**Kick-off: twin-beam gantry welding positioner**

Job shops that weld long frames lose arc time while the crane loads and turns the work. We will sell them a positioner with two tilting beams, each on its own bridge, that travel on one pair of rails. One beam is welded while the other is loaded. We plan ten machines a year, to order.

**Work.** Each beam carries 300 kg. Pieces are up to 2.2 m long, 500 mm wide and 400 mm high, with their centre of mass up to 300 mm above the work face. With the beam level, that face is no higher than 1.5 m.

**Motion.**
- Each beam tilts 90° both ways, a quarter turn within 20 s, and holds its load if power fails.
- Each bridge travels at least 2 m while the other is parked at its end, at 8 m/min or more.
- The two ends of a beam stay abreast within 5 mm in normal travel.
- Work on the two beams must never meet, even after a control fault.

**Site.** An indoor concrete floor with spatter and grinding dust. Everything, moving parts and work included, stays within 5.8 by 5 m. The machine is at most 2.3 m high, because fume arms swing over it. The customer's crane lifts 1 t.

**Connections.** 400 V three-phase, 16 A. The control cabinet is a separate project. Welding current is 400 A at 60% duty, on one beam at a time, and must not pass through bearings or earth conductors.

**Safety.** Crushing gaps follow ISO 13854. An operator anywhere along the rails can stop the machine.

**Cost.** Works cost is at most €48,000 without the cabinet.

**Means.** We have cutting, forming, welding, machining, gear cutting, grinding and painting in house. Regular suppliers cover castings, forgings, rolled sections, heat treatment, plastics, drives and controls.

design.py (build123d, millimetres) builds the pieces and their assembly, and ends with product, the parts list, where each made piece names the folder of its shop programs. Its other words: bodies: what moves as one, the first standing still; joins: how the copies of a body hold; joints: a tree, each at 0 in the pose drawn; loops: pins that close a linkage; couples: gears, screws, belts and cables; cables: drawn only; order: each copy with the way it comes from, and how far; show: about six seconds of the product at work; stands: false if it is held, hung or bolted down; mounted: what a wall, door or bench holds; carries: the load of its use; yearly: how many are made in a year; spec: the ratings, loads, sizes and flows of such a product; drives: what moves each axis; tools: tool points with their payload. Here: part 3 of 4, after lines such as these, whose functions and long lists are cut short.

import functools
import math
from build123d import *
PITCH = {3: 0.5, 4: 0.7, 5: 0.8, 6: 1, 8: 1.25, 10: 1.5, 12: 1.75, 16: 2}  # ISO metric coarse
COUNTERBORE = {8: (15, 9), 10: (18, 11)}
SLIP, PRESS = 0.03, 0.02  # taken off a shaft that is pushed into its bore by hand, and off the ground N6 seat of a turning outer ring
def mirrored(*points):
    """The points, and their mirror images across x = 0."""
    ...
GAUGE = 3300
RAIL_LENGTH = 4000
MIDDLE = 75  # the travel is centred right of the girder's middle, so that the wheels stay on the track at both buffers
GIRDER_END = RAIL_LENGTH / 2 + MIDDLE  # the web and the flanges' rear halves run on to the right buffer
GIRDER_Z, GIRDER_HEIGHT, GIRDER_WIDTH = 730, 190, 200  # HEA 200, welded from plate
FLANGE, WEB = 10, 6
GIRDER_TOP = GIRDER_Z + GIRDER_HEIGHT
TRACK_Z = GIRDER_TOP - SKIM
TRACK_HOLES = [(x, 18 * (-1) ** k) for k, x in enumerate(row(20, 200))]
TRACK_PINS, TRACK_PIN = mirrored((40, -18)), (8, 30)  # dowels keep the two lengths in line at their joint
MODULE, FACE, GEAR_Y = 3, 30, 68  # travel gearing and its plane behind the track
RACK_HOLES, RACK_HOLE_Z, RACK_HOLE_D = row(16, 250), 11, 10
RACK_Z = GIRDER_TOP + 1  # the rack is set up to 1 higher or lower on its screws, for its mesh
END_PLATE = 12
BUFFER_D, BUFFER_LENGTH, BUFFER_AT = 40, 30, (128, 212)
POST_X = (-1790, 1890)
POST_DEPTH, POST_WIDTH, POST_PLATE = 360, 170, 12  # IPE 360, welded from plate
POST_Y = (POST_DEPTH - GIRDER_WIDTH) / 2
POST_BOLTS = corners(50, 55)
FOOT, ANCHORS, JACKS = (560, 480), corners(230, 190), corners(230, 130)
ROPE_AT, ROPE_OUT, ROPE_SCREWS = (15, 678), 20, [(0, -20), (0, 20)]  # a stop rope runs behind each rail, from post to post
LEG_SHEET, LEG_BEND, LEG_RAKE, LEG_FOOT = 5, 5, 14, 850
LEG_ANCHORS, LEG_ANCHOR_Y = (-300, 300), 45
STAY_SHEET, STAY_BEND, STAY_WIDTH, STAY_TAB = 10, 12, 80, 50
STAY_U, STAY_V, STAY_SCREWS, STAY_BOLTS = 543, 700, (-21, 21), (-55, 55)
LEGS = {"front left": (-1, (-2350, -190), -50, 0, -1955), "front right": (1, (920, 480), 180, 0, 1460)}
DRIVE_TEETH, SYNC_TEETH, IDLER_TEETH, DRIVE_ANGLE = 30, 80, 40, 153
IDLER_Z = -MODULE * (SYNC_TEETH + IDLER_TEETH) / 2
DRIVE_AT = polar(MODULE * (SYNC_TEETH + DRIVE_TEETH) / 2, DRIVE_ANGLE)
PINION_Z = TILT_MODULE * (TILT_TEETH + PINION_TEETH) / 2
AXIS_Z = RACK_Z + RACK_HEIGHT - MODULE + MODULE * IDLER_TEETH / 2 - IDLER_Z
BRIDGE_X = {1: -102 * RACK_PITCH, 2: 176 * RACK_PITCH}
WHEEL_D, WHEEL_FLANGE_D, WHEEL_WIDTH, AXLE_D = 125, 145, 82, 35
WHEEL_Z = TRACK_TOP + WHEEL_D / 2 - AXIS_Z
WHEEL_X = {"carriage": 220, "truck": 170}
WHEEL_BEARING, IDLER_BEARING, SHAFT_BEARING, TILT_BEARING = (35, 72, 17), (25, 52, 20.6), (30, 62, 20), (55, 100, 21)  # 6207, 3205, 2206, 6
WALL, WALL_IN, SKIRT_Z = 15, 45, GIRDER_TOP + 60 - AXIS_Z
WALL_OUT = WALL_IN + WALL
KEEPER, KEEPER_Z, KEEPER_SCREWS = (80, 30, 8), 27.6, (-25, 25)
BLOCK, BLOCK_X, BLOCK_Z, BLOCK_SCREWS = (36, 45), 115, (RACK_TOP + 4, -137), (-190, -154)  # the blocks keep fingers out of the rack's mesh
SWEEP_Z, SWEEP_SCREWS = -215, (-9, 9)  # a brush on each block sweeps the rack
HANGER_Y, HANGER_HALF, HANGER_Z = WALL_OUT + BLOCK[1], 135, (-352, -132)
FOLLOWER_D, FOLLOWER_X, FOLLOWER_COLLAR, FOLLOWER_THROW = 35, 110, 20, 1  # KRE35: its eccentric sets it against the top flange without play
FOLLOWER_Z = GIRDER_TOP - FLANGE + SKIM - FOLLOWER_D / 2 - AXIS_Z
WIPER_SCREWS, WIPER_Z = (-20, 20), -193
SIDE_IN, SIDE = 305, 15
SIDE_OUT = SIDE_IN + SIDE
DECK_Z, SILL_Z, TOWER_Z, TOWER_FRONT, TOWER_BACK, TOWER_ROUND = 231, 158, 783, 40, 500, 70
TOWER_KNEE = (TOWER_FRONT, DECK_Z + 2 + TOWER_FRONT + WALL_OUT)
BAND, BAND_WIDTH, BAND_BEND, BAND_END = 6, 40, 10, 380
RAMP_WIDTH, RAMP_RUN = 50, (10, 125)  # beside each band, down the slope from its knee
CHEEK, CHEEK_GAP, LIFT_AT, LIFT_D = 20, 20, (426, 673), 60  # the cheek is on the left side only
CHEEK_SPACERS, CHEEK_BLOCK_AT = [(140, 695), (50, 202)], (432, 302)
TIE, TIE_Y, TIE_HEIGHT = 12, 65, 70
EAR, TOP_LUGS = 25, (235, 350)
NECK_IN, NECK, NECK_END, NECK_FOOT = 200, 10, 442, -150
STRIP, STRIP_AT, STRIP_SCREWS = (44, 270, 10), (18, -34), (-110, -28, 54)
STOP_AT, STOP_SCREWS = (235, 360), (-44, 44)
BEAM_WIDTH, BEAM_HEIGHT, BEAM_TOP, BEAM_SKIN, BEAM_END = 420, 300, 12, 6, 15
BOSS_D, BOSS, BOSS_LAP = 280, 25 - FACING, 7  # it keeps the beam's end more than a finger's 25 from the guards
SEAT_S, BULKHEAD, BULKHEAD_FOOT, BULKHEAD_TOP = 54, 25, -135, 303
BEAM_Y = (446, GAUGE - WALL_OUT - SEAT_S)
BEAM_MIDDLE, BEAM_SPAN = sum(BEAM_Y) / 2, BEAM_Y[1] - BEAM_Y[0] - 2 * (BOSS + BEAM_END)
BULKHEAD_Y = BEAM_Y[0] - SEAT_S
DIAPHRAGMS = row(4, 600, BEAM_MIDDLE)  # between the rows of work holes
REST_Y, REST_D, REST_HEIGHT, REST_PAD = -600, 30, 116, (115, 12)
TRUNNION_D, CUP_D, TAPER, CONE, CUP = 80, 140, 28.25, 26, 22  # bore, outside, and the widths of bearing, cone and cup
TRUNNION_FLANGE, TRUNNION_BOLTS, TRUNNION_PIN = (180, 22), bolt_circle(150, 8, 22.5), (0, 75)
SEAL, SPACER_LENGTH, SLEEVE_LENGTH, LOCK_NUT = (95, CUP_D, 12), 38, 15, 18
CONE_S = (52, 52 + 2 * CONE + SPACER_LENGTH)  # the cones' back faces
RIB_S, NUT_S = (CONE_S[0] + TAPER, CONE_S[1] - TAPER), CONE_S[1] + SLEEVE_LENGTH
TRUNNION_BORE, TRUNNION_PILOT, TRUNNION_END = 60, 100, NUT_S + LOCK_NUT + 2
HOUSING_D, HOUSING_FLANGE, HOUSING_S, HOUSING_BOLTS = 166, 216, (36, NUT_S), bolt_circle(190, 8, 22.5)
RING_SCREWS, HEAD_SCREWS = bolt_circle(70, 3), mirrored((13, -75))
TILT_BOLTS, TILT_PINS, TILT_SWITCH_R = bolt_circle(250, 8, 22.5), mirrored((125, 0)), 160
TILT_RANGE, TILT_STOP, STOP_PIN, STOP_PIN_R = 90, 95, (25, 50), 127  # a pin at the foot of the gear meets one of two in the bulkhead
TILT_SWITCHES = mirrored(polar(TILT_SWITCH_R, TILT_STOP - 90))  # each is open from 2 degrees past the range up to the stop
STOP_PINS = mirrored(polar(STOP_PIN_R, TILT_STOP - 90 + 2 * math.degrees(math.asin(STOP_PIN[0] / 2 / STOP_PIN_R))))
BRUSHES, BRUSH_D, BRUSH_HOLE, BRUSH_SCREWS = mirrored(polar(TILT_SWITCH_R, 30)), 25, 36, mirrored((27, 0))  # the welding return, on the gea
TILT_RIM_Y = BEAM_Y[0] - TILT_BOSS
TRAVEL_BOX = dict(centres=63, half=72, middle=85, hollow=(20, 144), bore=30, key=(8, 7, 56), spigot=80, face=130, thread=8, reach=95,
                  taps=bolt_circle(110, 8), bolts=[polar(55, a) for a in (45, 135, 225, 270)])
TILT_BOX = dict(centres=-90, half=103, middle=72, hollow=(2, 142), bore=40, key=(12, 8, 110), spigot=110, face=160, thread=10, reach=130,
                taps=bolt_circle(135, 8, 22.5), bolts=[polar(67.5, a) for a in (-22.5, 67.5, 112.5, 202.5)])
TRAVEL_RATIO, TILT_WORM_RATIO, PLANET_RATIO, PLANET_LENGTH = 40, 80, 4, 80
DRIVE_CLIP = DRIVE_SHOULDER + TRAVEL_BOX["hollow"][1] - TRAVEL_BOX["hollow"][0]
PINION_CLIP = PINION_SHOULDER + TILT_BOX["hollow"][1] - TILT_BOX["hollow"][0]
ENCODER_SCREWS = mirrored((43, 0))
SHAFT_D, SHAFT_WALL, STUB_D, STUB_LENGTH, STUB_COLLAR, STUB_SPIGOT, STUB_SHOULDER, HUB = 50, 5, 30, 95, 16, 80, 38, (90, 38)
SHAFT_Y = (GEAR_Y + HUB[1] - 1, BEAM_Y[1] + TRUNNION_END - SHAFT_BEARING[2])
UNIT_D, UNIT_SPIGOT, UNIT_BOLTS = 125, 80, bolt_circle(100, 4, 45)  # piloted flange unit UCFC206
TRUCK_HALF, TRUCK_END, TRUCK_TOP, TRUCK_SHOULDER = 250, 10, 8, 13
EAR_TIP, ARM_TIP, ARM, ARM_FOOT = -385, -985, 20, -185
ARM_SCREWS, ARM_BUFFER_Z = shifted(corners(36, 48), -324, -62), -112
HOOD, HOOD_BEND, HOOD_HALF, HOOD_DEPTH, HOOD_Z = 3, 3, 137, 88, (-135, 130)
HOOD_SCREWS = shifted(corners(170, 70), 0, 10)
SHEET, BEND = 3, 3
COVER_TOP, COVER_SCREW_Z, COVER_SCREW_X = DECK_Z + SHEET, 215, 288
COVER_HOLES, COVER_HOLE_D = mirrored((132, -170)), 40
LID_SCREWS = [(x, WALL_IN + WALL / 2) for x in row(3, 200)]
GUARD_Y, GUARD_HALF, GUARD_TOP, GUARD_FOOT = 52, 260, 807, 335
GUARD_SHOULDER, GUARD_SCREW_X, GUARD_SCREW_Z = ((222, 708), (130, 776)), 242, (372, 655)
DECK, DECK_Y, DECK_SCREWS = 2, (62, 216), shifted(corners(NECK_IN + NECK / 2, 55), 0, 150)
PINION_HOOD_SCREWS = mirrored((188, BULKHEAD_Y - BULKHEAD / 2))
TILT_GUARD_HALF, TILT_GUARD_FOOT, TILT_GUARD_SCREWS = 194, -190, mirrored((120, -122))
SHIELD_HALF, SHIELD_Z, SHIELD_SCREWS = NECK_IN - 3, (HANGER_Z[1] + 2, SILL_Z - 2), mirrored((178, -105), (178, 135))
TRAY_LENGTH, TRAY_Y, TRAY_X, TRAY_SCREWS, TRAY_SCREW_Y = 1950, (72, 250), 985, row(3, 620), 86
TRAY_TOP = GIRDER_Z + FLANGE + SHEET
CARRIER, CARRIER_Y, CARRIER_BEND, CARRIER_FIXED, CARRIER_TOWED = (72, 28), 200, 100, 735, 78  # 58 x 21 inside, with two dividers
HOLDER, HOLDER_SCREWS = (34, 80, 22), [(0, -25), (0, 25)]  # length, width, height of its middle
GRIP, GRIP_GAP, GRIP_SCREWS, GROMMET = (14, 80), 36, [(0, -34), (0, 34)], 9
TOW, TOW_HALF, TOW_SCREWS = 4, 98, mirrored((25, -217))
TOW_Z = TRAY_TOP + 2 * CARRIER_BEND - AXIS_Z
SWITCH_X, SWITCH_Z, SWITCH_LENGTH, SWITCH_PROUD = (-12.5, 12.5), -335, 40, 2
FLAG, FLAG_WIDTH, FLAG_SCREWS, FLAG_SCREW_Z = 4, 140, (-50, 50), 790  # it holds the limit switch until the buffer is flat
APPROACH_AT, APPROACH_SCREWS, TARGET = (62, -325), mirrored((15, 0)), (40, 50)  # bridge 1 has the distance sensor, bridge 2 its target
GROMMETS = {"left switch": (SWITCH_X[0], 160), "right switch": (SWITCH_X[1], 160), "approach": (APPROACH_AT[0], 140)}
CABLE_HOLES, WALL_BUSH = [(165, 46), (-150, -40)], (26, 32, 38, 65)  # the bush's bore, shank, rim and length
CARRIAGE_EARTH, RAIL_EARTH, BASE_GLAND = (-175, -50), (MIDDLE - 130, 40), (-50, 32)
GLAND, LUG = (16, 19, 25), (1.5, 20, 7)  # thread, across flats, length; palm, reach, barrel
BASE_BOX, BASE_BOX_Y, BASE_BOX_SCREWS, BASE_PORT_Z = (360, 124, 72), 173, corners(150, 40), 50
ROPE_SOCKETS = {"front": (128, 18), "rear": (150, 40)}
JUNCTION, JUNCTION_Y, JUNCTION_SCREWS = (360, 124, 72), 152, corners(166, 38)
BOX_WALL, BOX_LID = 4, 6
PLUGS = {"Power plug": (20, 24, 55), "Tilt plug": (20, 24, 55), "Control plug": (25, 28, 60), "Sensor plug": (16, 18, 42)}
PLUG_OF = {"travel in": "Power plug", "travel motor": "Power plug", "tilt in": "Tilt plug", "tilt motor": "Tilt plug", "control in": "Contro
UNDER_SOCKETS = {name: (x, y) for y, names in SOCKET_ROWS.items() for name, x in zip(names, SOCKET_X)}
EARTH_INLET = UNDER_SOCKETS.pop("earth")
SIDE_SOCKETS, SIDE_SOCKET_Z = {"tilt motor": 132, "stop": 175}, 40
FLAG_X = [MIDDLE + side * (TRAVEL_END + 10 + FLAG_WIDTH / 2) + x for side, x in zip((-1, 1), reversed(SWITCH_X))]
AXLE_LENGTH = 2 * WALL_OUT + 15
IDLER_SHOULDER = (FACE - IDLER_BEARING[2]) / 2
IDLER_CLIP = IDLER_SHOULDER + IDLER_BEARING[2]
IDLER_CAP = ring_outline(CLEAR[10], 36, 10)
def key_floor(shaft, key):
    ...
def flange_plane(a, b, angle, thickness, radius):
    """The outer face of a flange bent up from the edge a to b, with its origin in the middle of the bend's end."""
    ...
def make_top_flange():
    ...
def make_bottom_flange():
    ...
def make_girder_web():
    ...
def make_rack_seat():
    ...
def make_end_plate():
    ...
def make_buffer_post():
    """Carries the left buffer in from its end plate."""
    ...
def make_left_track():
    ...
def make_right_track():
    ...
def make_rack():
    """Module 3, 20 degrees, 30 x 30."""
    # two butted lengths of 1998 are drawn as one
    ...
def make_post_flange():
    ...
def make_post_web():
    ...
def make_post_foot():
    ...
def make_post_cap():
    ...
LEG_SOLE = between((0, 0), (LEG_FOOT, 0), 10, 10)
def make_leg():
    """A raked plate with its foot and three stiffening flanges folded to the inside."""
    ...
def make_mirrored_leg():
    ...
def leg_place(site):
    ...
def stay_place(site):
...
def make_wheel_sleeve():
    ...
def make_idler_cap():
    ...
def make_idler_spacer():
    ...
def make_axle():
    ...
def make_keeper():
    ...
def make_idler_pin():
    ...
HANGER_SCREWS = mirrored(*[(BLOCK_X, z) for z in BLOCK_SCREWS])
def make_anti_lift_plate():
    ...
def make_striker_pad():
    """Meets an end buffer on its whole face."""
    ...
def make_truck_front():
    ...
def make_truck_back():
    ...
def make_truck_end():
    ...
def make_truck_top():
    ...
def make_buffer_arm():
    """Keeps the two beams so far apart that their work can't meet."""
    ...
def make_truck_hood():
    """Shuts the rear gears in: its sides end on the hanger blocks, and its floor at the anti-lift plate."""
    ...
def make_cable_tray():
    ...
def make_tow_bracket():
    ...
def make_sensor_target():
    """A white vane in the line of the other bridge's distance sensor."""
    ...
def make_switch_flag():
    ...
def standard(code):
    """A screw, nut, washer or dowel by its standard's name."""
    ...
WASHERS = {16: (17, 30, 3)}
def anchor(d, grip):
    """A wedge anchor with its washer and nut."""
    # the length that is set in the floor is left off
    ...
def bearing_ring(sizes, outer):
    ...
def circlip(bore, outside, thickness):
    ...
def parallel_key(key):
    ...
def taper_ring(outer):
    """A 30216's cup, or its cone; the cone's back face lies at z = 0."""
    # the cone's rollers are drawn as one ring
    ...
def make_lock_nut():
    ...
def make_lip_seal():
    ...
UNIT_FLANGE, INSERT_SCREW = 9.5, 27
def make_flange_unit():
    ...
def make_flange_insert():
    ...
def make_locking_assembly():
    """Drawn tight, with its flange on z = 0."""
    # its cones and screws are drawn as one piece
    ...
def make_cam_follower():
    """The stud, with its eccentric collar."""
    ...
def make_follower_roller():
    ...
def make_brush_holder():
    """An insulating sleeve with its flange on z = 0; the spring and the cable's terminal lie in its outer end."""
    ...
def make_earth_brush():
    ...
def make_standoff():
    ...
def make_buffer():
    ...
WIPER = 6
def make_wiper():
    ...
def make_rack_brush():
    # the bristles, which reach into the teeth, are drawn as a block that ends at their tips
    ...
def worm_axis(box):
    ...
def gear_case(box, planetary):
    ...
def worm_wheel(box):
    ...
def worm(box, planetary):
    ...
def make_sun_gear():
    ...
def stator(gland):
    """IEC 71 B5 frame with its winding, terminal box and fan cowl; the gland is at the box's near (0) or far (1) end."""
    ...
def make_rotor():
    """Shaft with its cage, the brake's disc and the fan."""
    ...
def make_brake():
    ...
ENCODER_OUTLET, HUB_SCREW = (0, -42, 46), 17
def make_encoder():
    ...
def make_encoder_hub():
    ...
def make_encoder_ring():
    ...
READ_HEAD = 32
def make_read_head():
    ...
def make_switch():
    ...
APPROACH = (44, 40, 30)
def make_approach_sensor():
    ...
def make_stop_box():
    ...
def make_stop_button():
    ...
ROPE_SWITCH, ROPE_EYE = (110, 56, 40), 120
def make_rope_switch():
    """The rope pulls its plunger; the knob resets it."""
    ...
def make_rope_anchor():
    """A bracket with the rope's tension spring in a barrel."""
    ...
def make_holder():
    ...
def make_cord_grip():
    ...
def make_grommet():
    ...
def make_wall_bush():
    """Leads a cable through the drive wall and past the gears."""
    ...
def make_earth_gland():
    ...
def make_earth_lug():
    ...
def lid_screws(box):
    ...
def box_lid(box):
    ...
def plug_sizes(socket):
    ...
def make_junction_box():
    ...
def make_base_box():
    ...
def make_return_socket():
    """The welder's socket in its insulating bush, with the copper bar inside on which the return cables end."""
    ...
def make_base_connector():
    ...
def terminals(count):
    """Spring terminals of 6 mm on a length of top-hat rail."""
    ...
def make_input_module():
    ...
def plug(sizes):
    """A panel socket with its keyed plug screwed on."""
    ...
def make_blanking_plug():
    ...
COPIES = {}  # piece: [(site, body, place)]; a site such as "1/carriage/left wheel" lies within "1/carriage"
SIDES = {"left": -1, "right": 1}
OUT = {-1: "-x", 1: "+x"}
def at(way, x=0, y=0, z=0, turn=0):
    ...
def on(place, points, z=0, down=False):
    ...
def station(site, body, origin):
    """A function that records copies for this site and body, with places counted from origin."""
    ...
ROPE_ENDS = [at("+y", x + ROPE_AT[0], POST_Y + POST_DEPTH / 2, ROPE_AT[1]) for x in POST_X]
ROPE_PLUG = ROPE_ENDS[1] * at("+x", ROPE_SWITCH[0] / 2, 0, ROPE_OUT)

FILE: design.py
def place_rail(site, y):
    put = station(site, "frame", Pos(0, y, 0))
    for side, x in zip(SIDES, POST_X):
        post, part = Pos(x, POST_Y, 0), f"{side} post"
        put("Post foot", post, part=part)
        put("Post web", post * at("+x", -WEB / 2, 0, POST_PLATE), part=part)
        put("Post flange", post * at("-y", 0, FLANGE - POST_DEPTH / 2, POST_PLATE), part=part + "/front")
        put("Post flange", post * at("-y", 0, POST_DEPTH / 2, POST_PLATE), part=part + "/rear")
        put("Post cap", post * Pos(0, 0, GIRDER_Z - POST_PLATE), part=part)
        put("Post anchor", *on(post, ANCHORS), part=part)
        put("Levelling screw", *on(post, JACKS, 25), part=part)
        put("Post bolt", *on(Pos(x, 0), POST_BOLTS, GIRDER_Z - POST_PLATE, True))
        put("Post washer", *on(Pos(x, 0), POST_BOLTS, GIRDER_Z + FLANGE))
        put("Post nut", *on(Pos(x, 0), POST_BOLTS, GIRDER_Z + FLANGE + 3))
    put("Bottom flange", Pos(0, 0, GIRDER_Z))
    put("Girder web", at("-y", 0, WEB / 2, GIRDER_Z))
    put("Top flange", Pos(0, 0, GIRDER_TOP - FLANGE))
    put("Rack seat", at("-y", 0, GEAR_Y, GIRDER_TOP))
    put("Left track", Pos(0, 0, TRACK_Z))
    put("Right track", Pos(0, 0, TRACK_Z))
    put("Track dowel", *on(Pos(), TRACK_PINS, GIRDER_TOP - FLANGE))
    put("Track screw", *on(Pos(), TRACK_HOLES, GIRDER_TOP - FLANGE, True))
    rack = at("-y", 0, GEAR_Y + FACE, RACK_Z)
    put("Rack", rack)
    put("Rack screw", *on(rack, [(x, RACK_HOLE_Z) for x in RACK_HOLES], COUNTERBORE[8][1], True))
    for (part, side), x in zip(SIDES.items(), (-RAIL_LENGTH / 2 - END_PLATE, GIRDER_END)):
        put("End plate", at("+x", x, 0, GIRDER_Z), part=part + " end")
        put("Buffer", at(OUT[-side], MIDDLE + side * RAIL_LENGTH / 2, BUFFER_AT[0], GIRDER_Z + BUFFER_AT[1]), part=part + " end")
    put("Buffer post", at("+x", -RAIL_LENGTH / 2, BUFFER_AT[0], GIRDER_Z + BUFFER_AT[1]), part="left end")
    put("Rope anchor", ROPE_ENDS[0])
    put("Anchor screw", *on(ROPE_ENDS[0], ROPE_SCREWS, 4))
    put("Rope switch", ROPE_ENDS[1])
    put("Rope switch screw", *on(ROPE_ENDS[1], ROPE_SCREWS, ROPE_SWITCH[2]))
    put("Sensor plug", ROPE_PLUG)


def place_legs():
    for site, (hand, _, _, rail, x) in LEGS.items():
        put = station("leg/" + site, "frame", Pos())
        sole = leg_place(site) * Pos(LEG_FOOT / 2 * (hand - 1), 0) * flange_plane(*LEG_SOLE, 90 + LEG_RAKE, LEG_SHEET, LEG_BEND).location
        put("Leg" if hand > 0 else "Mirrored leg", leg_place(site))
        put("Leg anchor", *on(sole, [(u, LEG_ANCHOR_Y) for u in LEG_ANCHORS]))
        put(site.capitalize() + " stay", stay_place(site))
        put("Leg screw", *stay_screws(site))
        put("Stay bolt", *on(Pos(x, rail), [(0, y) for y in STAY_BOLTS], GIRDER_Z - STAY_SHEET, True))
        put("Nut M12", *on(Pos(x, rail), [(0, y) for y in STAY_BOLTS], GIRDER_Z + FLANGE))


BASE_AT = Pos(MIDDLE, BASE_BOX_Y, TRAY_TOP)
RAIL_LUG, BASE_INLET = Pos(*RAIL_EARTH, GIRDER_Z + FLANGE), BASE_AT * at("-y", BASE_GLAND[0], -BASE_BOX[1] / 2, BASE_GLAND[1])
BASE_SOCKETS = {rail: BASE_AT * at("+x", BASE_BOX[0] / 2, y - BASE_BOX_Y, z) for rail, (y, z) in ROPE_SOCKETS.items()}
CARRIAGE_LUG, JUNCTION_INLET = at("-y", CARRIAGE_EARTH[0], BULKHEAD_Y - BULKHEAD, CARRIAGE_EARTH[1]), at("-z", *EARTH_INLET, SILL_Z + DECK)


def place_earth(put, lug, inlet):
    put("Earth lug", lug)
    put("Earth screw", lug * Pos(0, 0, LUG[0]))
    put("Earth gland", inlet)


def place_carrier_end(put, holder, side, sheet):
    """The holder of one end of a carrier, and the grip that takes its cables' pull."""
    grip = holder * Pos(-side * GRIP_GAP, 0)
    put("Carrier holder", holder)
    put("Screw M5x10", *on(holder, HOLDER_SCREWS, -sheet, True), part="holder")
    put("Cord grip", grip)
    put("Grip screw", *on(grip, GRIP_SCREWS, -sheet, True))


def place_supply():
    put = station("supply", "frame", Pos())
    for (part, side), x in zip(SIDES.items(), FLAG_X):
        tray = Pos(MIDDLE + side * TRAY_X, 0)
        put("Cable tray", tray * Pos(0, 0, TRAY_TOP - SHEET), part=part)
        put("Tray screw", *on(tray, [(u, TRAY_SCREW_Y) for u in TRAY_SCREWS], GIRDER_Z, True))
        put("Tray nut", *on(tray, [(u, TRAY_SCREW_Y) for u in TRAY_SCREWS], TRAY_TOP))
        place_carrier_end(put, Pos(MIDDLE + side * CARRIER_FIXED, CARRIER_Y, TRAY_TOP), side, SHEET)
        put("Switch flag", Pos(x, 0, FLAG_SCREW_Z))
        put("Flag screw", *[at("+y", x + u, WEB / 2 + FLAG, FLAG_SCREW_Z) for u in FLAG_SCREWS])
    place_earth(put, RAIL_LUG, BASE_INLET)
    put("Base box", BASE_AT)
    put("Base terminals", BASE_AT * Pos(0, -14, BOX_WALL) * Rot(0, 0, 90))
    put("Base connector", BASE_AT * at("+y", -100, BASE_BOX[1] / 2, BASE_PORT_Z))
    put("Return socket", BASE_AT * at("+y", 0, BASE_BOX[1] / 2, BASE_PORT_Z))
    put("Sensor plug", *BASE_SOCKETS.values())
    put("Base lid", BASE_AT * Pos(0, 0, BASE_BOX[2]))
    put("Lid screw", *on(BASE_AT, lid_screws(BASE_BOX), BASE_BOX[2] + BOX_LID))
    put("Screw M5x10", *on(BASE_AT, BASE_BOX_SCREWS, -SHEET, True))


def place_running_gear(n, end, origin):
    """Wheels, rack pinion, anti-lift rollers, wipers and brushes: alike on carriage and truck."""
    put = station(f"{n}/{end}", f"{end} {n}", origin)
    front, hanger = at("-y", 0, -WALL_OUT), at("-y", 0, HANGER_Y + WALL)
    for part, side in SIDES.items():
        x, wheel, site = side * WHEEL_X[end], f"{end} {n} {part} wheel", f"{part} wheel"
        put("Guide wheel" if end == "carriage" else "Plain wheel", at("+y", x, 0, WHEEL_Z), part=site, moves=wheel)
        for face, way, sign in (("front", "-y", -1), ("rear", "+y", 1)):
            seat = at(way, x, sign * (WHEEL_WIDTH / 2 - WHEEL_BEARING[2]), WHEEL_Z)
            put("Wheel bearing outer", seat, part=f"{site}/{face}", moves=wheel)
            put("Wheel bearing inner", seat, part=f"{site}/{face}")
            put("Wheel spacer", seat * Pos(0, 0, WHEEL_BEARING[2]), part=f"{site}/{face}")
        put("Wheel sleeve", at("+y", x, WHEEL_BEARING[2] - WHEEL_WIDTH / 2, WHEEL_Z), part=site)
        put("Axle", at("+y", x, WALL_OUT - AXLE_LENGTH, WHEEL_Z, 180), part=site)
        put("Keeper", front * Pos(x, WHEEL_Z + KEEPER_Z), part=site)
        put("Hanger block", at("-y", side * BLOCK_X, HANGER_Y))
        wiper = at(OUT[side], side * (SIDE_OUT if end == "carriage" else TRUCK_HALF), 0, WIPER_Z, 90 - 90 * side)
        put("Wiper", wiper, part=part)
        put("Wiper screw", *on(wiper, [(y, 0) for y in WIPER_SCREWS], WIPER), part=part)
        sweep = at(OUT[side], side * (BLOCK_X + BLOCK[0] / 2), GEAR_Y + FACE / 2, SWEEP_Z, 90 - 90 * side)
        put("Rack brush", sweep, part=part + " brush")
        put("Wiper screw", *on(sweep, [(y, 0) for y in SWEEP_SCREWS], WIPER), part=part + " brush")
        put("Striker pad", at(OUT[side], side * HANGER_HALF, BUFFER_AT[0], GIRDER_Z + BUFFER_AT[1] - AXIS_Z), part=part)
        stud = at("-y", side * (FOLLOWER_X + FOLLOWER_THROW), HANGER_Y, FOLLOWER_Z, 90 - 90 * side)
        put("Cam follower", stud, part=part)
        put("Follower roller", stud * Pos(0, 0, 0.85), part=part, moves=f"{end} {n} {part} roller")
        put("Follower washer", *on(stud, [(0, 0)], -WALL, True))
        put("Follower nut", *on(stud, [(0, 0)], -WALL - WASHERS[16][2], True))
    put("Keeper screw", *on(front, keeper_screws(end), KEEPER[2]))
    idler, pinion = at("+y", 0, GEAR_Y, IDLER_Z), f"{end} {n} pinion"
    put("Rack pinion", idler, moves=pinion)
    put("Pinion bearing outer", idler * Pos(0, 0, IDLER_SHOULDER), moves=pinion)
    put("Pinion bearing inner", idler * Pos(0, 0, IDLER_SHOULDER))
    put("Bore circlip", idler * Pos(0, 0, IDLER_CLIP + 0.05), moves=pinion)
    put("Idler pin", at("-y", 0, GEAR_Y + IDLER_CLIP, IDLER_Z))
    put("Idler spacer", at("+y", 0, WALL_OUT, IDLER_Z))
    put("Idler cap", at("-y", 0, WALL_IN, IDLER_Z))
    put("Idler screw", at("-y", 0, WALL_IN - IDLER_CAP[2][1], IDLER_Z))
    put("Anti-lift plate", hanger)
    put("Hanger screw", *on(hanger, HANGER_SCREWS, 0, True))


def place_main_bearing(n, end, origin, face):
    """The trunnion on one end of the beam and its housing; face lies on that end's boss and looks outward."""
    turning, fixed = station(f"{n}/beam/{end}", f"beam {n}", origin * face), station(f"{n}/{end}", f"{end} {n}", origin * face)
    turning("Beam end", Pos(0, 0, -BOSS - BEAM_END))
    turning("Beam boss", Pos(0, 0, -BOSS))
    turning("Trunnion", Pos())
    turning("Trunnion screw", *on(Pos(), TRUNNION_BOLTS, TRUNNION_FLANGE[1]))
    turning("Dowel", Pos(*TRUNNION_PIN, -20))
    turning("Inner spacer", Pos(0, 0, CONE_S[0] + CONE))
    turning("Seal sleeve", Pos(0, 0, CONE_S[1]))
    turning("Lock nut", Pos(0, 0, NUT_S))
    fixed("Bearing housing", Pos())
    fixed("Housing screw" if end == "truck" else "Bulkhead screw", *on(Pos(), HOUSING_BOLTS, SEAT_S + (WALL if end == "truck" else BULKHEAD)))
    for part, cone, mouth, turn in zip(("near", "far"), CONE_S, HOUSING_S, (Rot(0, 0, 0), Rot(180, 0, 0))):
        turning("Main bearing inner", Pos(0, 0, cone) * turn, part=part)
        fixed("Main bearing outer", Pos(0, 0, cone) * turn, part=part)
        fixed("Lip seal", Pos(0, 0, mouth) * turn * Pos(0, 0, 1), part=part)


FRONT_FACE, REAR_FACE = at("-y", 0, BEAM_Y[0]), at("+y", 0, BEAM_Y[1], 0, 180)
TRAVEL_DRIVE, TILT_DRIVE = at("-y", DRIVE_AT[0], WALL_IN, DRIVE_AT[1]), at("-y", 0, BULKHEAD_Y - BULKHEAD, PINION_Z, 90)
TRAVEL_MOTOR = TRAVEL_DRIVE * worm_axis(TRAVEL_BOX).location * Pos(0, 0, TRAVEL_BOX["reach"]) * Rot(0, 0, 90)
TILT_MOTOR = TILT_DRIVE * worm_axis(TILT_BOX).location * Pos(0, 0, TILT_BOX["reach"] + PLANET_LENGTH)
ENCODER = TRAVEL_DRIVE * Pos(0, 0, TRAVEL_BOX["hollow"][1] - 6)
JUNCTION_AT, STOP = Pos(0, JUNCTION_Y, SILL_Z + DECK), at("+x", SIDE_OUT, *STOP_AT)
SOCKETS = {**{name: at("-z", *p, SILL_Z + DECK) for name, p in UNDER_SOCKETS.items()},
           **{name: at("+x", JUNCTION[0] / 2, y, SILL_Z + DECK + SIDE_SOCKET_Z) for name, y in SIDE_SOCKETS.items()}}
BRUSH_AT = {part: at("-y", x, BULKHEAD_Y - BULKHEAD, z) for part, (x, z) in zip(SIDES, BRUSHES)}

def place_carriage(n, origin):
    put = station(f"{n}/carriage", f"carriage {n}", origin)
    put("Front wall", at("-y", 0, -WALL_IN))
    put("Drive wall", at("-y", 0, WALL_OUT))
    put("Bulkhead", at("-y", 0, BULKHEAD_Y))
    put("Tower tie", at("-y", 0, TIE_Y + TIE, GUARD_SCREW_Z[1]))
    for part, side in SIDES.items():
        def plate(inside, thickness, y=0, z=0):
            return at("+x", inside if side > 0 else -inside - thickness, y, z)
        put("Neck side", plate(NECK_IN, NECK), part=part)
        put("Side plate", plate(SIDE_IN, SIDE), part=part)
        put("Edge band", plate(SIDE_IN - BAND_WIDTH, BAND_WIDTH), part=part)
        put("Ramp plate", Pos(side * (SIDE_IN - BAND_WIDTH - RAMP_WIDTH / 2), *TOWER_KNEE) * Rot(-135, 0, 0), part=part)
        put("Crane ear", plate(SIDE_IN - BAND_WIDTH - EAR, EAR), part=part)
        if part == "left":
            put("Cheek spacer", *[plate(SIDE_OUT, CHEEK_GAP, *p) for p in CHEEK_SPACERS], part=part)
            put("Cheek block", plate(SIDE_OUT, CHEEK_GAP, *CHEEK_BLOCK_AT), part=part)
            put("Lifting bush", plate(SIDE_OUT, CHEEK_GAP, *LIFT_AT), part=part)
            put("Cheek", plate(SIDE_OUT + CHEEK_GAP, CHEEK), part=part)
        put("Guard lug", at("-y", side * GUARD_SCREW_X, TIE_Y + TIE, GUARD_SCREW_Z[0], 90 - 90 * side), part=part)
        put("Bumper strip", plate(SIDE_OUT, STRIP[2], *STRIP_AT), part=part)
        put("Strip screw", *[at(OUT[side], side * (SIDE_OUT + STRIP[2]), STRIP_AT[0], STRIP_AT[1] + z) for z in STRIP_SCREWS], part=part)
    put("Top lug", *[at("+x", SIDE_IN - BAND_WIDTH + 8, y, TOWER_Z) for y in TOP_LUGS], part="right")
    put("Tower block", at("-y", 0, TIE_Y), part="right")
    put("Cover", Pos())
    put("Cover floor", Pos(0, 0, SKIRT_Z))
    put("Cover screw", *[plane.location for plane in cover_screws()])
    put("Clinch nut", *[plane.location * Pos(0, 0, -2 * SHEET) * Rot(180, 0, 0) for plane in cover_screws()])
    put("Floor screw", *on(at("-y", 0, -WALL_OUT), COVER_HOLES, SHEET))
    put("Cover lid", at("-z", 0, 0, COVER_TOP, 180))
    put("Button screw M6", *on(Pos(), LID_SCREWS, COVER_TOP), part="lid")
    guard_screws = mirrored(*[(GUARD_SCREW_X, z) for z in GUARD_SCREW_Z])
    put("Guard", at("+y", 0, GUARD_Y, 0, 180))
    put("Guard spacer", *on(at("-y", 0, TIE_Y), guard_screws))
    put("Guard screw", *on(at("-y", 0, GUARD_Y), guard_screws))
    put("Pinion hood", at("-y", 0, TILT_RIM_Y + 2 * DECK))
    put("Button screw M6", *on(Pos(), PINION_HOOD_SCREWS, BULKHEAD_TOP + DECK), part="hood")
    put("Tilt guard", at("-y", 0, TILT_RIM_Y + 2 * DECK))
    put("Button screw M6", *on(at("-y", 0, BULKHEAD_Y - BULKHEAD), TILT_GUARD_SCREWS, DECK), part="tilt guard")
    put("Standoff", *[at("+y", x, WALL_OUT, z) for x, z in SHIELD_SCREWS])
    put("Gear shield", at("-y", 0, HANGER_Y + DECK))
    put("Button screw M6", *[at("+y", x, HANGER_Y + DECK, z) for x, z in SHIELD_SCREWS], part="shield")
    put("Gear deck", Pos(0, 0, SILL_Z))
    put("Screw M5x10", *on(Pos(), DECK_SCREWS, SILL_Z + DECK), part="deck")


def place_drives(n, origin):
    put = station(f"{n}/carriage", f"carriage {n}", origin)
    phase = DRIVE_ANGLE % (360 / DRIVE_TEETH)
    for axis, box, case, motor, pinion, key_at, clip in (
            ("Travel", TRAVEL_BOX, TRAVEL_DRIVE, TRAVEL_MOTOR, at("-y", DRIVE_AT[0], GEAR_Y + FACE, DRIVE_AT[1], phase), DRIVE_KEY_AT, DRIVE_CLIP),
            ("Tilt", TILT_BOX, TILT_DRIVE, TILT_MOTOR, at("-y", 0, TILT_RIM_Y, PINION_Z), PINION_KEY_AT, PINION_CLIP)):
        output, rotor = f"{axis.lower()} {n} pinion", f"{axis.lower()} {n} rotor"
        wall = WALL if axis == "Travel" else BULKHEAD
        put(axis + " gear case", case)
        put(axis + " stator", motor)
        put(axis + " brake", motor)
        put(axis + " rotor", motor, moves=rotor)
        put(axis + " worm", case, moves=rotor if axis == "Travel" else f"tilt {n} worm")
        put(axis + " worm wheel", pinion * Pos(0, 0, clip - box["hollow"][1]), moves=output)
        put(axis + " pinion", pinion, moves=output)
        put(axis + " key", pinion * Pos(key_floor(box["bore"], box["key"]), 0, key_at), moves=output)
        put(axis + " circlip", pinion * Pos(0, 0, clip + 0.05), moves=output)
        put(axis + " case screw", *on(at("-y", *case.position), box["bolts"], COUNTERBORE[box["thread"]][1] - wall, True))
    put("Tilt sun gear", TILT_MOTOR, moves=f"tilt {n} rotor")
    put("Tilt bearing inner", at("-y", 0, BULKHEAD_Y, PINION_Z), moves=f"tilt {n} pinion")
    put("Tilt bearing outer", at("-y", 0, BULKHEAD_Y, PINION_Z))
    put("Stop pin", *on(FRONT_FACE, STOP_PINS, HOUSING_S[0]))
    put("Travel encoder", ENCODER)
    put("Travel encoder hub", ENCODER, moves=f"travel {n} pinion")
    put("Hub screw", ENCODER * at("+y", 0, 12 - SLIP / 2, HUB_SCREW), moves=f"travel {n} pinion")
    put("Screw M5x10", *on(ENCODER, ENCODER_SCREWS, 3), part="encoder")
    put("Read head", FRONT_FACE * Pos(0, 0, HOUSING_S[1]))
    put("Read head screw", *on(FRONT_FACE, HEAD_SCREWS, HOUSING_S[1] + READ_HEAD))


def is_used(n, socket):
    return n == 1 or socket != "approach"


def place_wiring(n, origin):
    put = station(f"{n}/carriage", f"carriage {n}", origin)
    back = HANGER_Y + WALL
    put("Limit switch", *[at("+y", x, HANGER_Y - SWITCH_PROUD, SWITCH_Z) for x in SWITCH_X], part="travel")
    put("Switch nut", *[at("+y", x, back, SWITCH_Z) for x in SWITCH_X], part="travel")
    put("Limit switch", *[at("-y", x, BULKHEAD_Y + SWITCH_PROUD, z) for x, z in TILT_SWITCHES], part="tilt")
    put("Switch nut", *[at("-y", x, BULKHEAD_Y - BULKHEAD, z) for x, z in TILT_SWITCHES], part="tilt")
    side = math.copysign(1, BRIDGE_X[n])
    approach = at("+y", -side * APPROACH_AT[0], back, APPROACH_AT[1])
    if n == 1:
        put("Approach sensor", approach)
        put("Sensor screw", *on(approach, APPROACH_SCREWS, APPROACH[2]))
    else:
        put("Sensor target", approach)
        put("Screw M5x10", *on(approach, APPROACH_SCREWS, DECK), part="target")
    put("Tow bracket", Pos(0, 0, TOW_Z - TOW))
    put("Tow screw", *[at("+y", x, back + TOW, z) for x, z in TOW_SCREWS])
    place_carrier_end(put, Pos(side * CARRIER_TOWED, CARRIER_Y, TOW_Z), side, TOW)
    put("Grommet", *[Pos(*p, TOW_Z - TOW) for socket, p in GROMMETS.items() if is_used(n, socket)])
    put("Wall bush", *on(at("-y", 0, WALL_IN), CABLE_HOLES))
    for part, holder in BRUSH_AT.items():
        put("Brush holder", holder, part=part)
        put("Earth brush", holder, part=part)
        put("Brush screw", *on(holder, BRUSH_SCREWS, 6))
    place_earth(put, CARRIAGE_LUG, JUNCTION_INLET)
    put("Junction box", JUNCTION_AT)
    put("Junction terminals", JUNCTION_AT * Pos(-60, 8, BOX_WALL))
    put("Input module", JUNCTION_AT * Pos(80, 9, BOX_WALL))
    put("Junction lid", JUNCTION_AT * Pos(0, 0, JUNCTION[2]))
    put("Lid screw", *on(JUNCTION_AT, lid_screws(JUNCTION), JUNCTION[2] + BOX_LID))
    put("Screw M5x10", *on(JUNCTION_AT, JUNCTION_SCREWS, -DECK, True), part="junction")
    for name, place in SOCKETS.items():
        put(PLUG_OF.get(name, "Sensor plug") if is_used(n, name) else "Blanking plug", place, part="side" if name in SIDE_SOCKETS else "under")
    put("Stop box", STOP)
    put("Stop button", STOP)
    put("Screw M5x10", *on(STOP, [(y, 0) for y in STOP_SCREWS], 4), part="stop")


def place_beam(n, origin):
    put = station(f"{n}/beam", f"beam {n}", origin)
    put("Beam bottom", Pos(0, BEAM_MIDDLE, -BEAM_HEIGHT / 2))
    put("Beam top", Pos(0, BEAM_MIDDLE, BEAM_INSIDE[1]))
    put("Beam side", at("+x", -BEAM_WIDTH / 2, BEAM_MIDDLE), part="left")
    put("Beam side", at("+x", BEAM_WIDTH / 2 - BEAM_SKIN, BEAM_MIDDLE), part="right")
    put("Diaphragm", *[at("-y", 0, y + BEAM_SKIN / 2) for y in DIAPHRAGMS])
    rest = Pos(0, BEAM_MIDDLE + REST_Y, BEAM_HEIGHT / 2)
    put("Rest stud", rest * Pos(0, 0, 30 - BEAM_TOP))
    put("Rest post", rest)
    put("Rest pad", rest * Pos(0, 0, REST_HEIGHT))
    put("Pad screw", rest * Pos(0, 0, REST_HEIGHT + REST_PAD[1]))
    put("Tilt gear", FRONT_FACE, part="carriage")
    put("Gear screw", *on(FRONT_FACE, TILT_BOLTS, TRUNNION_FLANGE[1]), part="carriage")
    put("Gear dowel", *on(FRONT_FACE, TILT_PINS, -20), part="carriage")
    put("Stop pin", FRONT_FACE * Pos(0, -STOP_PIN_R, 1), part="carriage")
    put("Shaft bearing outer", at("+y", 0, SHAFT_Y[1]), part="truck")
    put("Encoder ring", FRONT_FACE * Pos(0, 0, TRUNNION_END), part="carriage")
    put("Ring screw", *on(FRONT_FACE, RING_SCREWS, TRUNNION_END + 10), part="carriage")


def place_cross_shaft(n, origin):
    phase, unit = 180 / SYNC_TEETH, at("-y", 0, WALL_IN)
    put, fixed = station(f"{n}/shaft", f"cross shaft {n}", origin * Rot(0, phase, 0)), station(f"{n}/carriage", f"carriage {n}", origin)
    put("Shaft tube", at("+y", 0, SHAFT_Y[0] + STUB_COLLAR))
    for end, way, y, rail, face in (("carriage", "-y", SHAFT_Y[0], 0, GEAR_Y), ("truck", "+y", SHAFT_Y[1], GAUGE, GEAR_Y + HUB[1])):
        put("Shaft stub", at(way, 0, y), part=end)
        put("Shaft gear", at("+y", 0, rail + GEAR_Y), part=end)
        put("Locking assembly", at(way, 0, rail + face), part=end)
    put("Shaft bearing inner", at("+y", 0, SHAFT_Y[1]))
    put("Shaft spacer", at("+y", 0, SHAFT_Y[1] + SHAFT_BEARING[2]))
    put("Flange insert", unit)
    put("Insert screw", unit * at("+x", (STUB_D - SLIP) / 2 + 8, 0, INSERT_SCREW))
    fixed("Flange unit", unit)
    fixed("Front unit screw", *on(unit, UNIT_BOLTS, UNIT_FLANGE))


def place_truck(n, origin):
    put, front = station(f"{n}/truck", f"truck {n}", origin), at("-y", 0, -WALL_IN)
    put("Truck front", front)
    put("Truck back", at("-y", 0, WALL_OUT))
    put("Truck end", at("+x", -TRUCK_HALF), part="left")
    put("Truck end", at("+x", TRUCK_HALF - TRUCK_END), part="right")
    put("Truck top", Pos(0, 0, BEAM_HEIGHT / 2 - TRUCK_TOP))
    put("Buffer arm", front * Pos(0, 0, -ARM))
    put("Arm screw", *on(front, ARM_SCREWS, WALL))
    put("Buffer", at("-x", ARM_TIP, ARM / 2 - WALL_IN, ARM_BUFFER_Z))
    put("Truck hood", at("-y", 0, WALL_OUT + HOOD_DEPTH))
    put("Hood screw", *on(at("-y", 0, WALL_OUT + HOOD), HOOD_SCREWS, 0, True))


place_rail("front", 0)
place_rail("rear", GAUGE)
place_legs()
place_supply()
for number, bridge_x in BRIDGE_X.items():
    bridge, rear = Pos(bridge_x, 0, AXIS_Z), Pos(bridge_x, GAUGE, AXIS_Z)
    for place_part in (place_carriage, place_drives, place_wiring, place_beam, place_cross_shaft):
        place_part(number, bridge)
    place_truck(number, rear)
    place_running_gear(number, "carriage", bridge)
    place_running_gear(number, "truck", rear)
    place_main_bearing(number, "carriage", bridge, FRONT_FACE)
    place_main_bearing(number, "truck", bridge, REAR_FACE)

# Screws are of grade 8.8 or 10.9; those on the bridges and all set screws go in with medium thread locker.
FASTENERS = {
    "Levelling screw": "ISO4017 M12x25", "Post bolt": "ISO4017 M16x45", "Post washer": "ISO7089 M16", "Post nut": "ISO4032 M16", "Track screw": "ISO4017 M10x30",
    "Track dowel": "ISO2338 8x30", "Rack screw": "ISO4762 M8x40", "Leg screw": "ISO7380 M8x16", "Stay bolt": "ISO4017 M12x35", "Nut M12": "ISO4032 M12",
    "Anchor screw": "ISO4762 M5x12", "Rope switch screw": "ISO4762 M5x50", "Tray screw": "ISO4762 M6x20", "Tray nut": "ISO4032 M6", "Screw M5x10": "ISO4762 M5x10",
    "Flag screw": "ISO7380 M5x10", "Lid screw": "ISO4762 M4x16", "Wiper screw": "ISO7380 M6x16", "Keeper screw": "ISO4017 M8x20", "Idler screw": "ISO4762 M10x25",
    "Hanger screw": "ISO4762 M12x35", "Follower washer": "ISO7089 M16", "Follower nut": "ISO4035 M16x1.5", "Trunnion screw": "ISO4762 M12x45", "Dowel": "ISO2338 10x40",
    "Housing screw": "ISO4762 M10x30", "Bulkhead screw": "ISO4762 M10x40", "Strip screw": "ISO4017 M10x25", "Cover screw": "ISO7380 M5x10", "Floor screw": "ISO4762 M8x16",
    "Button screw M6": "ISO7380 M6x12", "Guard screw": "ISO7380 M8x25", "Travel case screw": "ISO4762 M8x20", "Tilt case screw": "ISO4762 M10x30",
    "Read head screw": "ISO4762 M5x40", "Switch nut": "ISO4035 M12x1", "Sensor screw": "ISO4762 M5x40", "Tow screw": "ISO4762 M8x16", "Pad screw": "ISO10642 M10x25",
    "Gear screw": "ISO4762 M12x45", "Gear dowel": "ISO2338 10x40", "Ring screw": "ISO4762 M3x16", "Front unit screw": "ISO4762 M10x25", "Brush screw": "ISO4762 M6x16",
    "Arm screw": "ISO4762 M12x35", "Hood screw": "ISO4762 M10x16", "Grip screw": "ISO4762 M4x12", "Hub screw": "ISO4026 M4x6", "Insert screw": "ISO4026 M6x8",
    "Clinch nut": "CLINCH M5", "Rest stud": "ISO4026 M12x30", "Earth screw": "ISO4017 M6x10"}


def copies(name, shape=None):
    shape = shape or standard(FASTENERS[name])
    return [place * shape for _, _, place in COPIES[name]]


if __name__ == "__main__":
    assembly = Compound(children=[
        *copies("Post foot", make_post_foot()),  # Post foot
        *copies("Post web", make_post_web()),  # Post web
        *copies("Post flange", make_post_flange()),  # Post flange
        *copies("Post cap", make_post_cap()),  # Post cap
        *copies("Post anchor", anchor(16, POST_PLATE)),  # Post anchor
        *copies("Levelling screw"),  # Levelling screw
        *copies("Post bolt"),  # Post bolt
        *copies("Post washer"),  # Post washer
        *copies("Post nut"),  # Post nut
        *copies("Bottom flange", make_bottom_flange()),  # Bottom flange
        *copies("Girder web", make_girder_web()),  # Girder web
        *copies("Top flange", make_top_flange()),  # Top flange
        *copies("Rack seat", make_rack_seat()),  # Rack seat
        *copies("Left track", make_left_track()),  # Left track
        *copies("Right track", make_right_track()),  # Right track
        *copies("Track screw"),  # Track screw
        *copies("Track dowel"),  # Track dowel
        *copies("Rack", make_rack()),  # Rack
        *copies("Rack screw"),  # Rack screw
        *copies("End plate", make_end_plate()),  # End plate
        *copies("Buffer", make_buffer()),  # Buffer
        *copies("Buffer post", make_buffer_post()),  # Buffer post
        *copies("Rope anchor", make_rope_anchor()),  # Rope anchor
        *copies("Anchor screw"),  # Anchor screw
        *copies("Rope switch", make_rope_switch()),  # Rope switch
        *copies("Rope switch screw"),  # Rope switch screw
        *copies("Mirrored leg", make_mirrored_leg()),  # Mirrored leg
        *copies("Leg anchor", anchor(12, LEG_SHEET)),  # Leg anchor
        *copies("Front left stay", make_front_left_stay()),  # Front left stay
        *copies("Leg screw"),  # Leg screw
        *copies("Stay bolt"),  # Stay bolt
        *copies("Nut M12"),  # Nut M12
        *copies("Leg", make_leg()),  # Leg
        *copies("Front right stay", make_front_right_stay()),  # Front right stay
        *copies("Cable tray", make_cable_tray()),  # Cable tray
        *copies("Tray screw"),  # Tray screw
        *copies("Tray nut"),  # Tray nut
        *copies("Carrier holder", make_holder()),  # Carrier holder
        *copies("Screw M5x10"),  # Screw M5x10
        *copies("Switch flag", make_switch_flag()),  # Switch flag
        *copies("Flag screw"),  # Flag screw
        *copies("Earth lug", make_earth_lug()),  # Earth lug
        *copies("Earth screw"),  # Earth screw
        *copies("Earth gland", make_earth_gland()),  # Earth gland
        *copies("Base box", make_base_box()),  # Base box
        *copies("Base terminals", terminals(13)),  # Base terminals
        *copies("Base connector", make_base_connector()),  # Base connector
        *copies("Return socket", make_return_socket()),  # Return socket
        *copies("Base lid", box_lid(BASE_BOX)),  # Base lid
        *copies("Lid screw"),  # Lid screw
        *copies("Front wall", make_front_wall()),  # Front wall
        *copies("Drive wall", make_drive_wall()),  # Drive wall
        *copies("Bulkhead", make_bulkhead()),  # Bulkhead
        *copies("Tower tie", make_tower_tie()),  # Tower tie
        *copies("Neck side", make_neck_side()),  # Neck side
        *copies("Side plate", make_side_plate()),  # Side plate
        *copies("Edge band", make_edge_band()),  # Edge band
        *copies("Ramp plate", make_ramp_plate()),  # Ramp plate
        *copies("Crane ear", make_crane_ear()),  # Crane ear
        *copies("Cheek spacer", make_cheek_spacer()),  # Cheek spacer
        *copies("Cheek block", make_cheek_block()),  # Cheek block
        *copies("Lifting bush", make_lifting_bush()),  # Lifting bush
        *copies("Cheek", make_cheek()),  # Cheek
        *copies("Guard lug", make_guard_lug()),  # Guard lug
        *copies("Bumper strip", make_bumper_strip()),  # Bumper strip
        *copies("Strip screw"),  # Strip screw
        *copies("Top lug", make_top_lug()),  # Top lug
        *copies("Tower block", make_tower_block()),  # Tower block
        *copies("Cover", make_cover()),  # Cover
        *copies("Cover floor", make_cover_floor()),  # Cover floor
        *copies("Cover screw"),  # Cover screw
        *copies("Clinch nut"),  # Clinch nut
        *copies("Floor screw"),  # Floor screw
        *copies("Cover lid", make_cover_lid()),  # Cover lid
        *copies("Button screw M6"),  # Button screw M6
        *copies("Guard", make_guard()),  # Guard
        *copies("Guard spacer", make_guard_spacer()),  # Guard spacer
        *copies("Guard screw"),  # Guard screw
        *copies("Pinion hood", make_pinion_hood()),  # Pinion hood
        *copies("Tilt guard", make_tilt_guard()),  # Tilt guard
        *copies("Standoff", make_standoff()),  # Standoff
        *copies("Gear shield", make_gear_shield()),  # Gear shield
        *copies("Gear deck", make_gear_deck()),  # Gear deck
        *copies("Travel gear case", gear_case(TRAVEL_BOX, False)),  # Travel gear case
        *copies("Travel stator", stator(1)),  # Travel stator
        *copies("Travel brake", make_brake()),  # Travel brake
        *copies("Travel rotor", make_rotor()),  # Travel rotor
        *copies("Travel worm", worm(TRAVEL_BOX, False)),  # Travel worm
        *copies("Travel worm wheel", worm_wheel(TRAVEL_BOX)),  # Travel worm wheel
        *copies("Travel pinion", make_travel_pinion()),  # Travel pinion
        *copies("Travel key", parallel_key(TRAVEL_BOX["key"])),  # Travel key
        *copies("Travel circlip", circlip(28.6, 37, 1.5)),  # Travel circlip
        *copies("Travel case screw"),  # Travel case screw
        *copies("Tilt gear case", gear_case(TILT_BOX, True)),  # Tilt gear case
        *copies("Tilt stator", stator(0)),  # Tilt stator
        *copies("Tilt brake", make_brake()),  # Tilt brake
        *copies("Tilt rotor", make_rotor()),  # Tilt rotor
        *copies("Tilt worm", worm(TILT_BOX, True)),  # Tilt worm
        *copies("Tilt worm wheel", worm_wheel(TILT_BOX)),  # Tilt worm wheel
        *copies("Tilt pinion", make_tilt_pinion()),  # Tilt pinion
        *copies("Tilt key", parallel_key(TILT_BOX["key"])),  # Tilt key
        *copies("Tilt circlip", circlip(37.5, 47, 1.75)),  # Tilt circlip
        *copies("Tilt case screw"),  # Tilt case screw
        *copies("Tilt sun gear", make_sun_gear()),  # Tilt sun gear
        *copies("Tilt bearing inner", bearing_ring(TILT_BEARING, False)),  # Tilt bearing inner
        *copies("Tilt bearing outer", bearing_ring(TILT_BEARING, True)),  # Tilt bearing outer
        *copies("Stop pin", make_stop_pin()),  # Stop pin
        *copies("Travel encoder", make_encoder()),  # Travel encoder
        *copies("Travel encoder hub", make_encoder_hub()),  # Travel encoder hub
        *copies("Hub screw"),  # Hub screw
        *copies("Read head", make_read_head()),  # Read head
        *copies("Read head screw"),  # Read head screw
        *copies("Limit switch", make_switch()),  # Limit switch
        *copies("Switch nut"),  # Switch nut
        *copies("Approach sensor", make_approach_sensor()),  # Approach sensor
        *copies("Sensor screw"),  # Sensor screw
        *copies("Sensor target", make_sensor_target()),  # Sensor target
        *copies("Tow bracket", make_tow_bracket()),  # Tow bracket
        *copies("Tow screw"),  # Tow screw
        *copies("Cord grip", make_cord_grip()),  # Cord grip
        *copies("Grip screw"),  # Grip screw
        *copies("Grommet", make_grommet()),  # Grommet
        *copies("Wall bush", make_wall_bush()),  # Wall bush
        *copies("Brush holder", make_brush_holder()),  # Brush holder
        *copies("Earth brush", make_earth_brush()),  # Earth brush
        *copies("Brush screw"),  # Brush screw
        *copies("Junction box", make_junction_box()),  # Junction box
        *copies("Junction terminals", terminals(25)),  # Junction terminals
        *copies("Input module", make_input_module()),  # Input module
        *copies("Junction lid", box_lid(JUNCTION)),  # Junction lid
        *copies("Power plug", plug(PLUGS["Power plug"])),  # Power plug
        *copies("Tilt plug", plug(PLUGS["Tilt plug"])),  # Tilt plug
        *copies("Control plug", plug(PLUGS["Control plug"])),  # Control plug
        *copies("Sensor plug", plug(PLUGS["Sensor plug"])),  # Sensor plug
        *copies("Blanking plug", make_blanking_plug()),  # Blanking plug
        *copies("Stop box", make_stop_box()),  # Stop box
        *copies("Stop button", make_stop_button()),  # Stop button
        *copies("Beam bottom", make_beam_bottom()),  # Beam bottom
        *copies("Beam top", make_beam_top()),  # Beam top
        *copies("Beam side", make_beam_side()),  # Beam side
        *copies("Diaphragm", make_diaphragm()),  # Diaphragm
        *copies("Rest stud"),  # Rest stud
        *copies("Rest post", make_rest_post()),  # Rest post
        *copies("Rest pad", make_rest_pad()),  # Rest pad
        *copies("Pad screw"),  # Pad screw
        *copies("Tilt gear", make_tilt_gear()),  # Tilt gear
        *copies("Gear screw"),  # Gear screw
        *copies("Gear dowel"),  # Gear dowel
        *copies("Encoder ring", make_encoder_ring()),  # Encoder ring
        *copies("Ring screw"),  # Ring screw
        *copies("Shaft tube", make_shaft_tube()),  # Shaft tube
        *copies("Shaft stub", make_shaft_stub()),  # Shaft stub
        *copies("Shaft gear", make_shaft_gear()),  # Shaft gear
        *copies("Locking assembly", make_locking_assembly()),  # Locking assembly
        *copies("Shaft bearing inner", bearing_ring(SHAFT_BEARING, False)),  # Shaft bearing inner
        *copies("Shaft bearing outer", bearing_ring(SHAFT_BEARING, True)),  # Shaft bearing outer
        *copies("Shaft spacer", make_shaft_spacer()),  # Shaft spacer
        *copies("Flange insert", make_flange_insert()),  # Flange insert
        *copies("Insert screw"),  # Insert screw
        *copies("Flange unit", make_flange_unit()),  # Flange unit
        *copies("Front unit screw"),  # Front unit screw
        *copies("Truck front", make_truck_front()),  # Truck front
        *copies("Truck back", make_truck_back()),  # Truck back
        *copies("Truck end", make_truck_end()),  # Truck end
        *copies("Truck top", make_truck_top()),  # Truck top
        *copies("Buffer arm", make_buffer_arm()),  # Buffer arm
        *copies("Arm screw"),  # Arm screw
        *copies("Truck hood", make_truck_hood()),  # Truck hood
        *copies("Hood screw"),  # Hood screw
        *copies("Guide wheel", make_guide_wheel()),  # Guide wheel
        *copies("Wheel bearing outer", bearing_ring(WHEEL_BEARING, True)),  # Wheel bearing outer
        *copies("Wheel bearing inner", bearing_ring(WHEEL_BEARING, False)),  # Wheel bearing inner
        *copies("Wheel spacer", make_wheel_spacer()),  # Wheel spacer
        *copies("Wheel sleeve", make_wheel_sleeve()),  # Wheel sleeve
        *copies("Axle", make_axle()),  # Axle
        *copies("Keeper", make_keeper()),  # Keeper
        *copies("Hanger block", make_hanger_block()),  # Hanger block
        *copies("Wiper", make_wiper()),  # Wiper
        *copies("Rack brush", make_rack_brush()),  # Rack brush
        *copies("Wiper screw"),  # Wiper screw
        *copies("Keeper screw"),  # Keeper screw
        *copies("Rack pinion", make_rack_pinion()),  # Rack pinion
        *copies("Pinion bearing outer", bearing_ring(IDLER_BEARING, True)),  # Pinion bearing outer
        *copies("Pinion bearing inner", bearing_ring(IDLER_BEARING, False)),  # Pinion bearing inner
        *copies("Bore circlip", circlip(45, 55, 2)),  # Bore circlip
        *copies("Idler pin", make_idler_pin()),  # Idler pin
        *copies("Idler spacer", make_idler_spacer()),  # Idler spacer
        *copies("Idler cap", make_idler_cap()),  # Idler cap
        *copies("Idler screw"),  # Idler screw
        *copies("Anti-lift plate", make_anti_lift_plate()),  # Anti-lift plate
        *copies("Striker pad", make_striker_pad()),  # Striker pad
        *copies("Hanger screw"),  # Hanger screw
        *copies("Cam follower", make_cam_follower()),  # Cam follower
        *copies("Follower roller", make_follower_roller()),  # Follower roller
        *copies("Follower washer"),  # Follower washer
        *copies("Follower nut"),  # Follower nut
        *copies("Plain wheel", make_plain_wheel()),  # Plain wheel
        *copies("Beam end", make_beam_end()),  # Beam end
        *copies("Beam boss", make_beam_boss()),  # Beam boss
        *copies("Trunnion", make_trunnion()),  # Trunnion
        *copies("Trunnion screw"),  # Trunnion screw
        *copies("Dowel"),  # Dowel
        *copies("Lock nut", make_lock_nut()),  # Lock nut
        *copies("Inner spacer", make_inner_spacer()),  # Inner spacer
        *copies("Seal sleeve", make_seal_sleeve()),  # Seal sleeve
        *copies("Main bearing inner", taper_ring(False)),  # Main bearing inner
        *copies("Bearing housing", make_bearing_housing()),  # Bearing housing
        *copies("Housing screw"),  # Housing screw
        *copies("Bulkhead screw"),  # Bulkhead screw
        *copies("Lip seal", make_lip_seal()),  # Lip seal
        *copies("Main bearing outer", taper_ring(True)),  # Main bearing outer
    ])


# ---------------------------------------------------------------- the product
WHITE, YELLOW, SLATE, PRIMER, BRIGHT, BLACK = "#d3d7d6 paint", "#e6a512 paint", "#49505c paint", "#bda283 paint", "steel", "blackened steel"
S235, S355, C45, ALLOY, CASE = "mild steel S235", "structural steel S355", "steel C45", "alloy steel 42CrMo4", "case-hardening steel 16MnCr5"
# Plates that are machined after welding are bored in line as whole weldments on a boring mill; each is programmed by itself
MADE = {
    (S355, SLATE): ["Top flange", "Bottom flange", "Girder web", "Rack seat", "End plate", "Buffer post", "Anti-lift plate", "Striker pad", "Shaft tube", "Shaft stub"],
    (S235, SLATE): ["Post flange", "Post web", "Post foot", "Post cap", "Front left stay", "Front right stay"],
    (C45, PRIMER): ["Left track", "Right track"],
    (S235, YELLOW): ["Leg", "Mirrored leg", "Guard"],
    (S355, WHITE): ["Front wall", "Drive wall", "Bulkhead", "Neck side", "Side plate", "Cheek", "Cheek spacer", "Cheek block", "Lifting bush", "Tower tie", "Guard lug", "Crane ear",
                    "Top lug", "Tower block", "Hanger block", "Beam top", "Beam bottom", "Beam side", "Diaphragm", "Beam end", "Beam boss", "Rest post", "Rest pad", "Truck front",
                    "Truck back", "Truck end", "Truck top", "Buffer arm"],
    (S235, WHITE): ["Edge band", "Ramp plate", "Bumper strip", "Cover", "Cover floor", "Cover lid", "Gear deck", "Gear shield", "Pinion hood", "Tilt guard", "Truck hood", "Sensor target"],
    (S235, "zinc steel"): ["Keeper", "Tow bracket", "Switch flag", "Guard spacer"],
    ("galvanised steel DX51D", "zinc steel"): ["Cable tray"],
    (S355, BLACK): ["Bearing housing", "Inner spacer", "Shaft spacer", "Wheel spacer", "Wheel sleeve", "Idler spacer"],
    (C45, BLACK): ["Trunnion", "Seal sleeve", "Axle", "Idler pin", "Idler cap"],
    (ALLOY, BRIGHT): ["Guide wheel", "Plain wheel", "Tilt gear", "Shaft gear", "Stop pin"],
    (CASE, BRIGHT): ["Travel pinion", "Tilt pinion", "Rack pinion"]}


def thread(male, d, pitch, start, end):
    return {"male": male, "d": d, "pitch": pitch, "from": list(start), "to": list(end)}


def taps(points, d, z0, z1, pitch=None):
    return [thread(False, d, pitch or PITCH[d], (*p, z0), (*p, z1)) for p in points]


def unit(name, material, finish, parts):
    """The pieces of one bought unit: each with its grams, or with its grams and further words."""
    return {piece: {"bought": name, "material": material, "finish": finish, **(words if isinstance(words, dict) else {"grams": words})} for piece, words in parts.items()}


def box_threads(box, feet):
    return taps(lid_screws(box), 4, box[2], box[2] - 14) + taps(feet, 5, 0, 9)


def wall_thread(d, box, place):
    return thread(False, d, 1.5, *[tuple((box.inverse() * place * Pos(0, 0, z)).position) for z in (0, -BOX_WALL)])


def plug_words(name, grams):
    return {name: {"grams": grams, "threads": [thread(True, PLUGS[name][0], 1.5, (0, 0, 0), (0, 0, -10))]}}


MOTOR_PAINT, GREY, DARK = "#7d8288 paint", "#b9bcbd plastic", "black plastic"
STEEL_PART = {"material": "steel", "finish": "steel"}
SOCKET_THREADS = [wall_thread(plug_sizes(name)[0], JUNCTION_AT, place) for name, place in SOCKETS.items()]

BASE_THREADS = [wall_thread(GLAND[0], BASE_AT, place) for place in (BASE_INLET, *BASE_SOCKETS.values())]
BOUGHT = {
    **{name: {"bought": code} for name, code in FASTENERS.items()},
    **unit("wedge anchor M16 x 145 with nut and washer", "steel", "zinc steel", {"Post anchor": 100}),
    **unit("wedge anchor M12 x 110 with nut and washer", "steel", "zinc steel", {"Leg anchor": 38}),
    **unit("drilled rack module 3, 30 x 30, C45 with hardened teeth, two lengths of 1998", "steel", BLACK, {"Rack": 24800}),
    **unit("polyurethane buffer 40 x 30 with M8 stud", "rubber", "black rubber", {"Buffer": {"grams": 60, "threads": [thread(True, 8, 1.25, (0, 0, 0), (0, 0, -10))]}}),
    **unit("steel-backed way wiper 64 wide", "steel", DARK, {"Wiper": 45}),
    **unit("steel-backed brass wire brush 36 wide", "steel", BLACK, {"Rack brush": 35}),
    **unit("ball bearing 6207-2RS C3, 35 x 72 x 17", "steel", BRIGHT, {"Wheel bearing inner": 90, "Wheel bearing outer": 200}),
    **unit("double-row ball bearing 3205-2RS C3, 25 x 52 x 20.6", "steel", BRIGHT, {"Pinion bearing inner": 60, "Pinion bearing outer": 120}),
    **unit("self-aligning ball bearing 2206-2RS, 30 x 62 x 20", "steel", BRIGHT, {"Shaft bearing inner": 90, "Shaft bearing outer": 170}),
    **unit("ball bearing 6211-2RS C3, 55 x 100 x 21", "steel", BRIGHT, {"Tilt bearing inner": 200, "Tilt bearing outer": 410}),
    **unit("taper roller bearing 30216, 80 x 140 x 28.25", "steel", BRIGHT, {"Main bearing inner": 1100, "Main bearing outer": 550}),
    **unit("piloted flange bearing unit UCFC206 with set screws", "cast iron", "#35617f paint", {"Flange unit": 1000, "Flange insert": {
        "grams": 320, **STEEL_PART, "threads": [thread(False, 6, 1, (STUB_D / 2, 0, INSERT_SCREW), (22.3, 0, INSERT_SCREW))]}}),
    **unit("self-centring locking assembly 30 x 55 with flange, 700 N m", "steel", BRIGHT, {"Locking assembly": 520}),
    **unit("hexagon standoff M6 x 45, male and female", "steel", "zinc steel", {"Standoff": {
        "grams": 29, "threads": [thread(True, 6, 1, (0, 0, 0), (0, 0, -10)), *taps([(0, 0)], 6, BLOCK[1], BLOCK[1] - 14)]}}),
    **unit("eccentric cam follower KRE35-PP", "steel", BRIGHT, {"Cam follower": {"grams": 100, "threads": [thread(True, 16, 1.5, (0, 0, -14), (0, 0, -32))]}, "Follower roller": 80}),
    **unit("self-locking bearing nut KMK16, M80 x 2", "steel", BRIGHT, {"Lock nut": {"grams": 450, "threads": [thread(False, 80, 2, (0, 0, 0), (0, 0, LOCK_NUT))]}}),
    **unit("radial shaft seal 95 x 140 x 12 NBR", "rubber NBR", "black rubber", {"Lip seal": 130}),
    **unit("circlip DIN 472 52 x 2", "spring steel", BLACK, {"Bore circlip": {"grams": 8, "flexible": True}}),
    **unit("circlip DIN 471 30 x 1.5", "spring steel", BLACK, {"Travel circlip": {"grams": 3, "flexible": True}}),
    **unit("circlip DIN 471 40 x 1.75", "spring steel", BLACK, {"Tilt circlip": {"grams": 6, "flexible": True}}),
    **unit("parallel key DIN 6885 A 8 x 7 x 56", "steel", BRIGHT, {"Travel key": 24}),
    **unit("parallel key DIN 6885 A 12 x 8 x 110", "steel", BRIGHT, {"Tilt key": 81}),
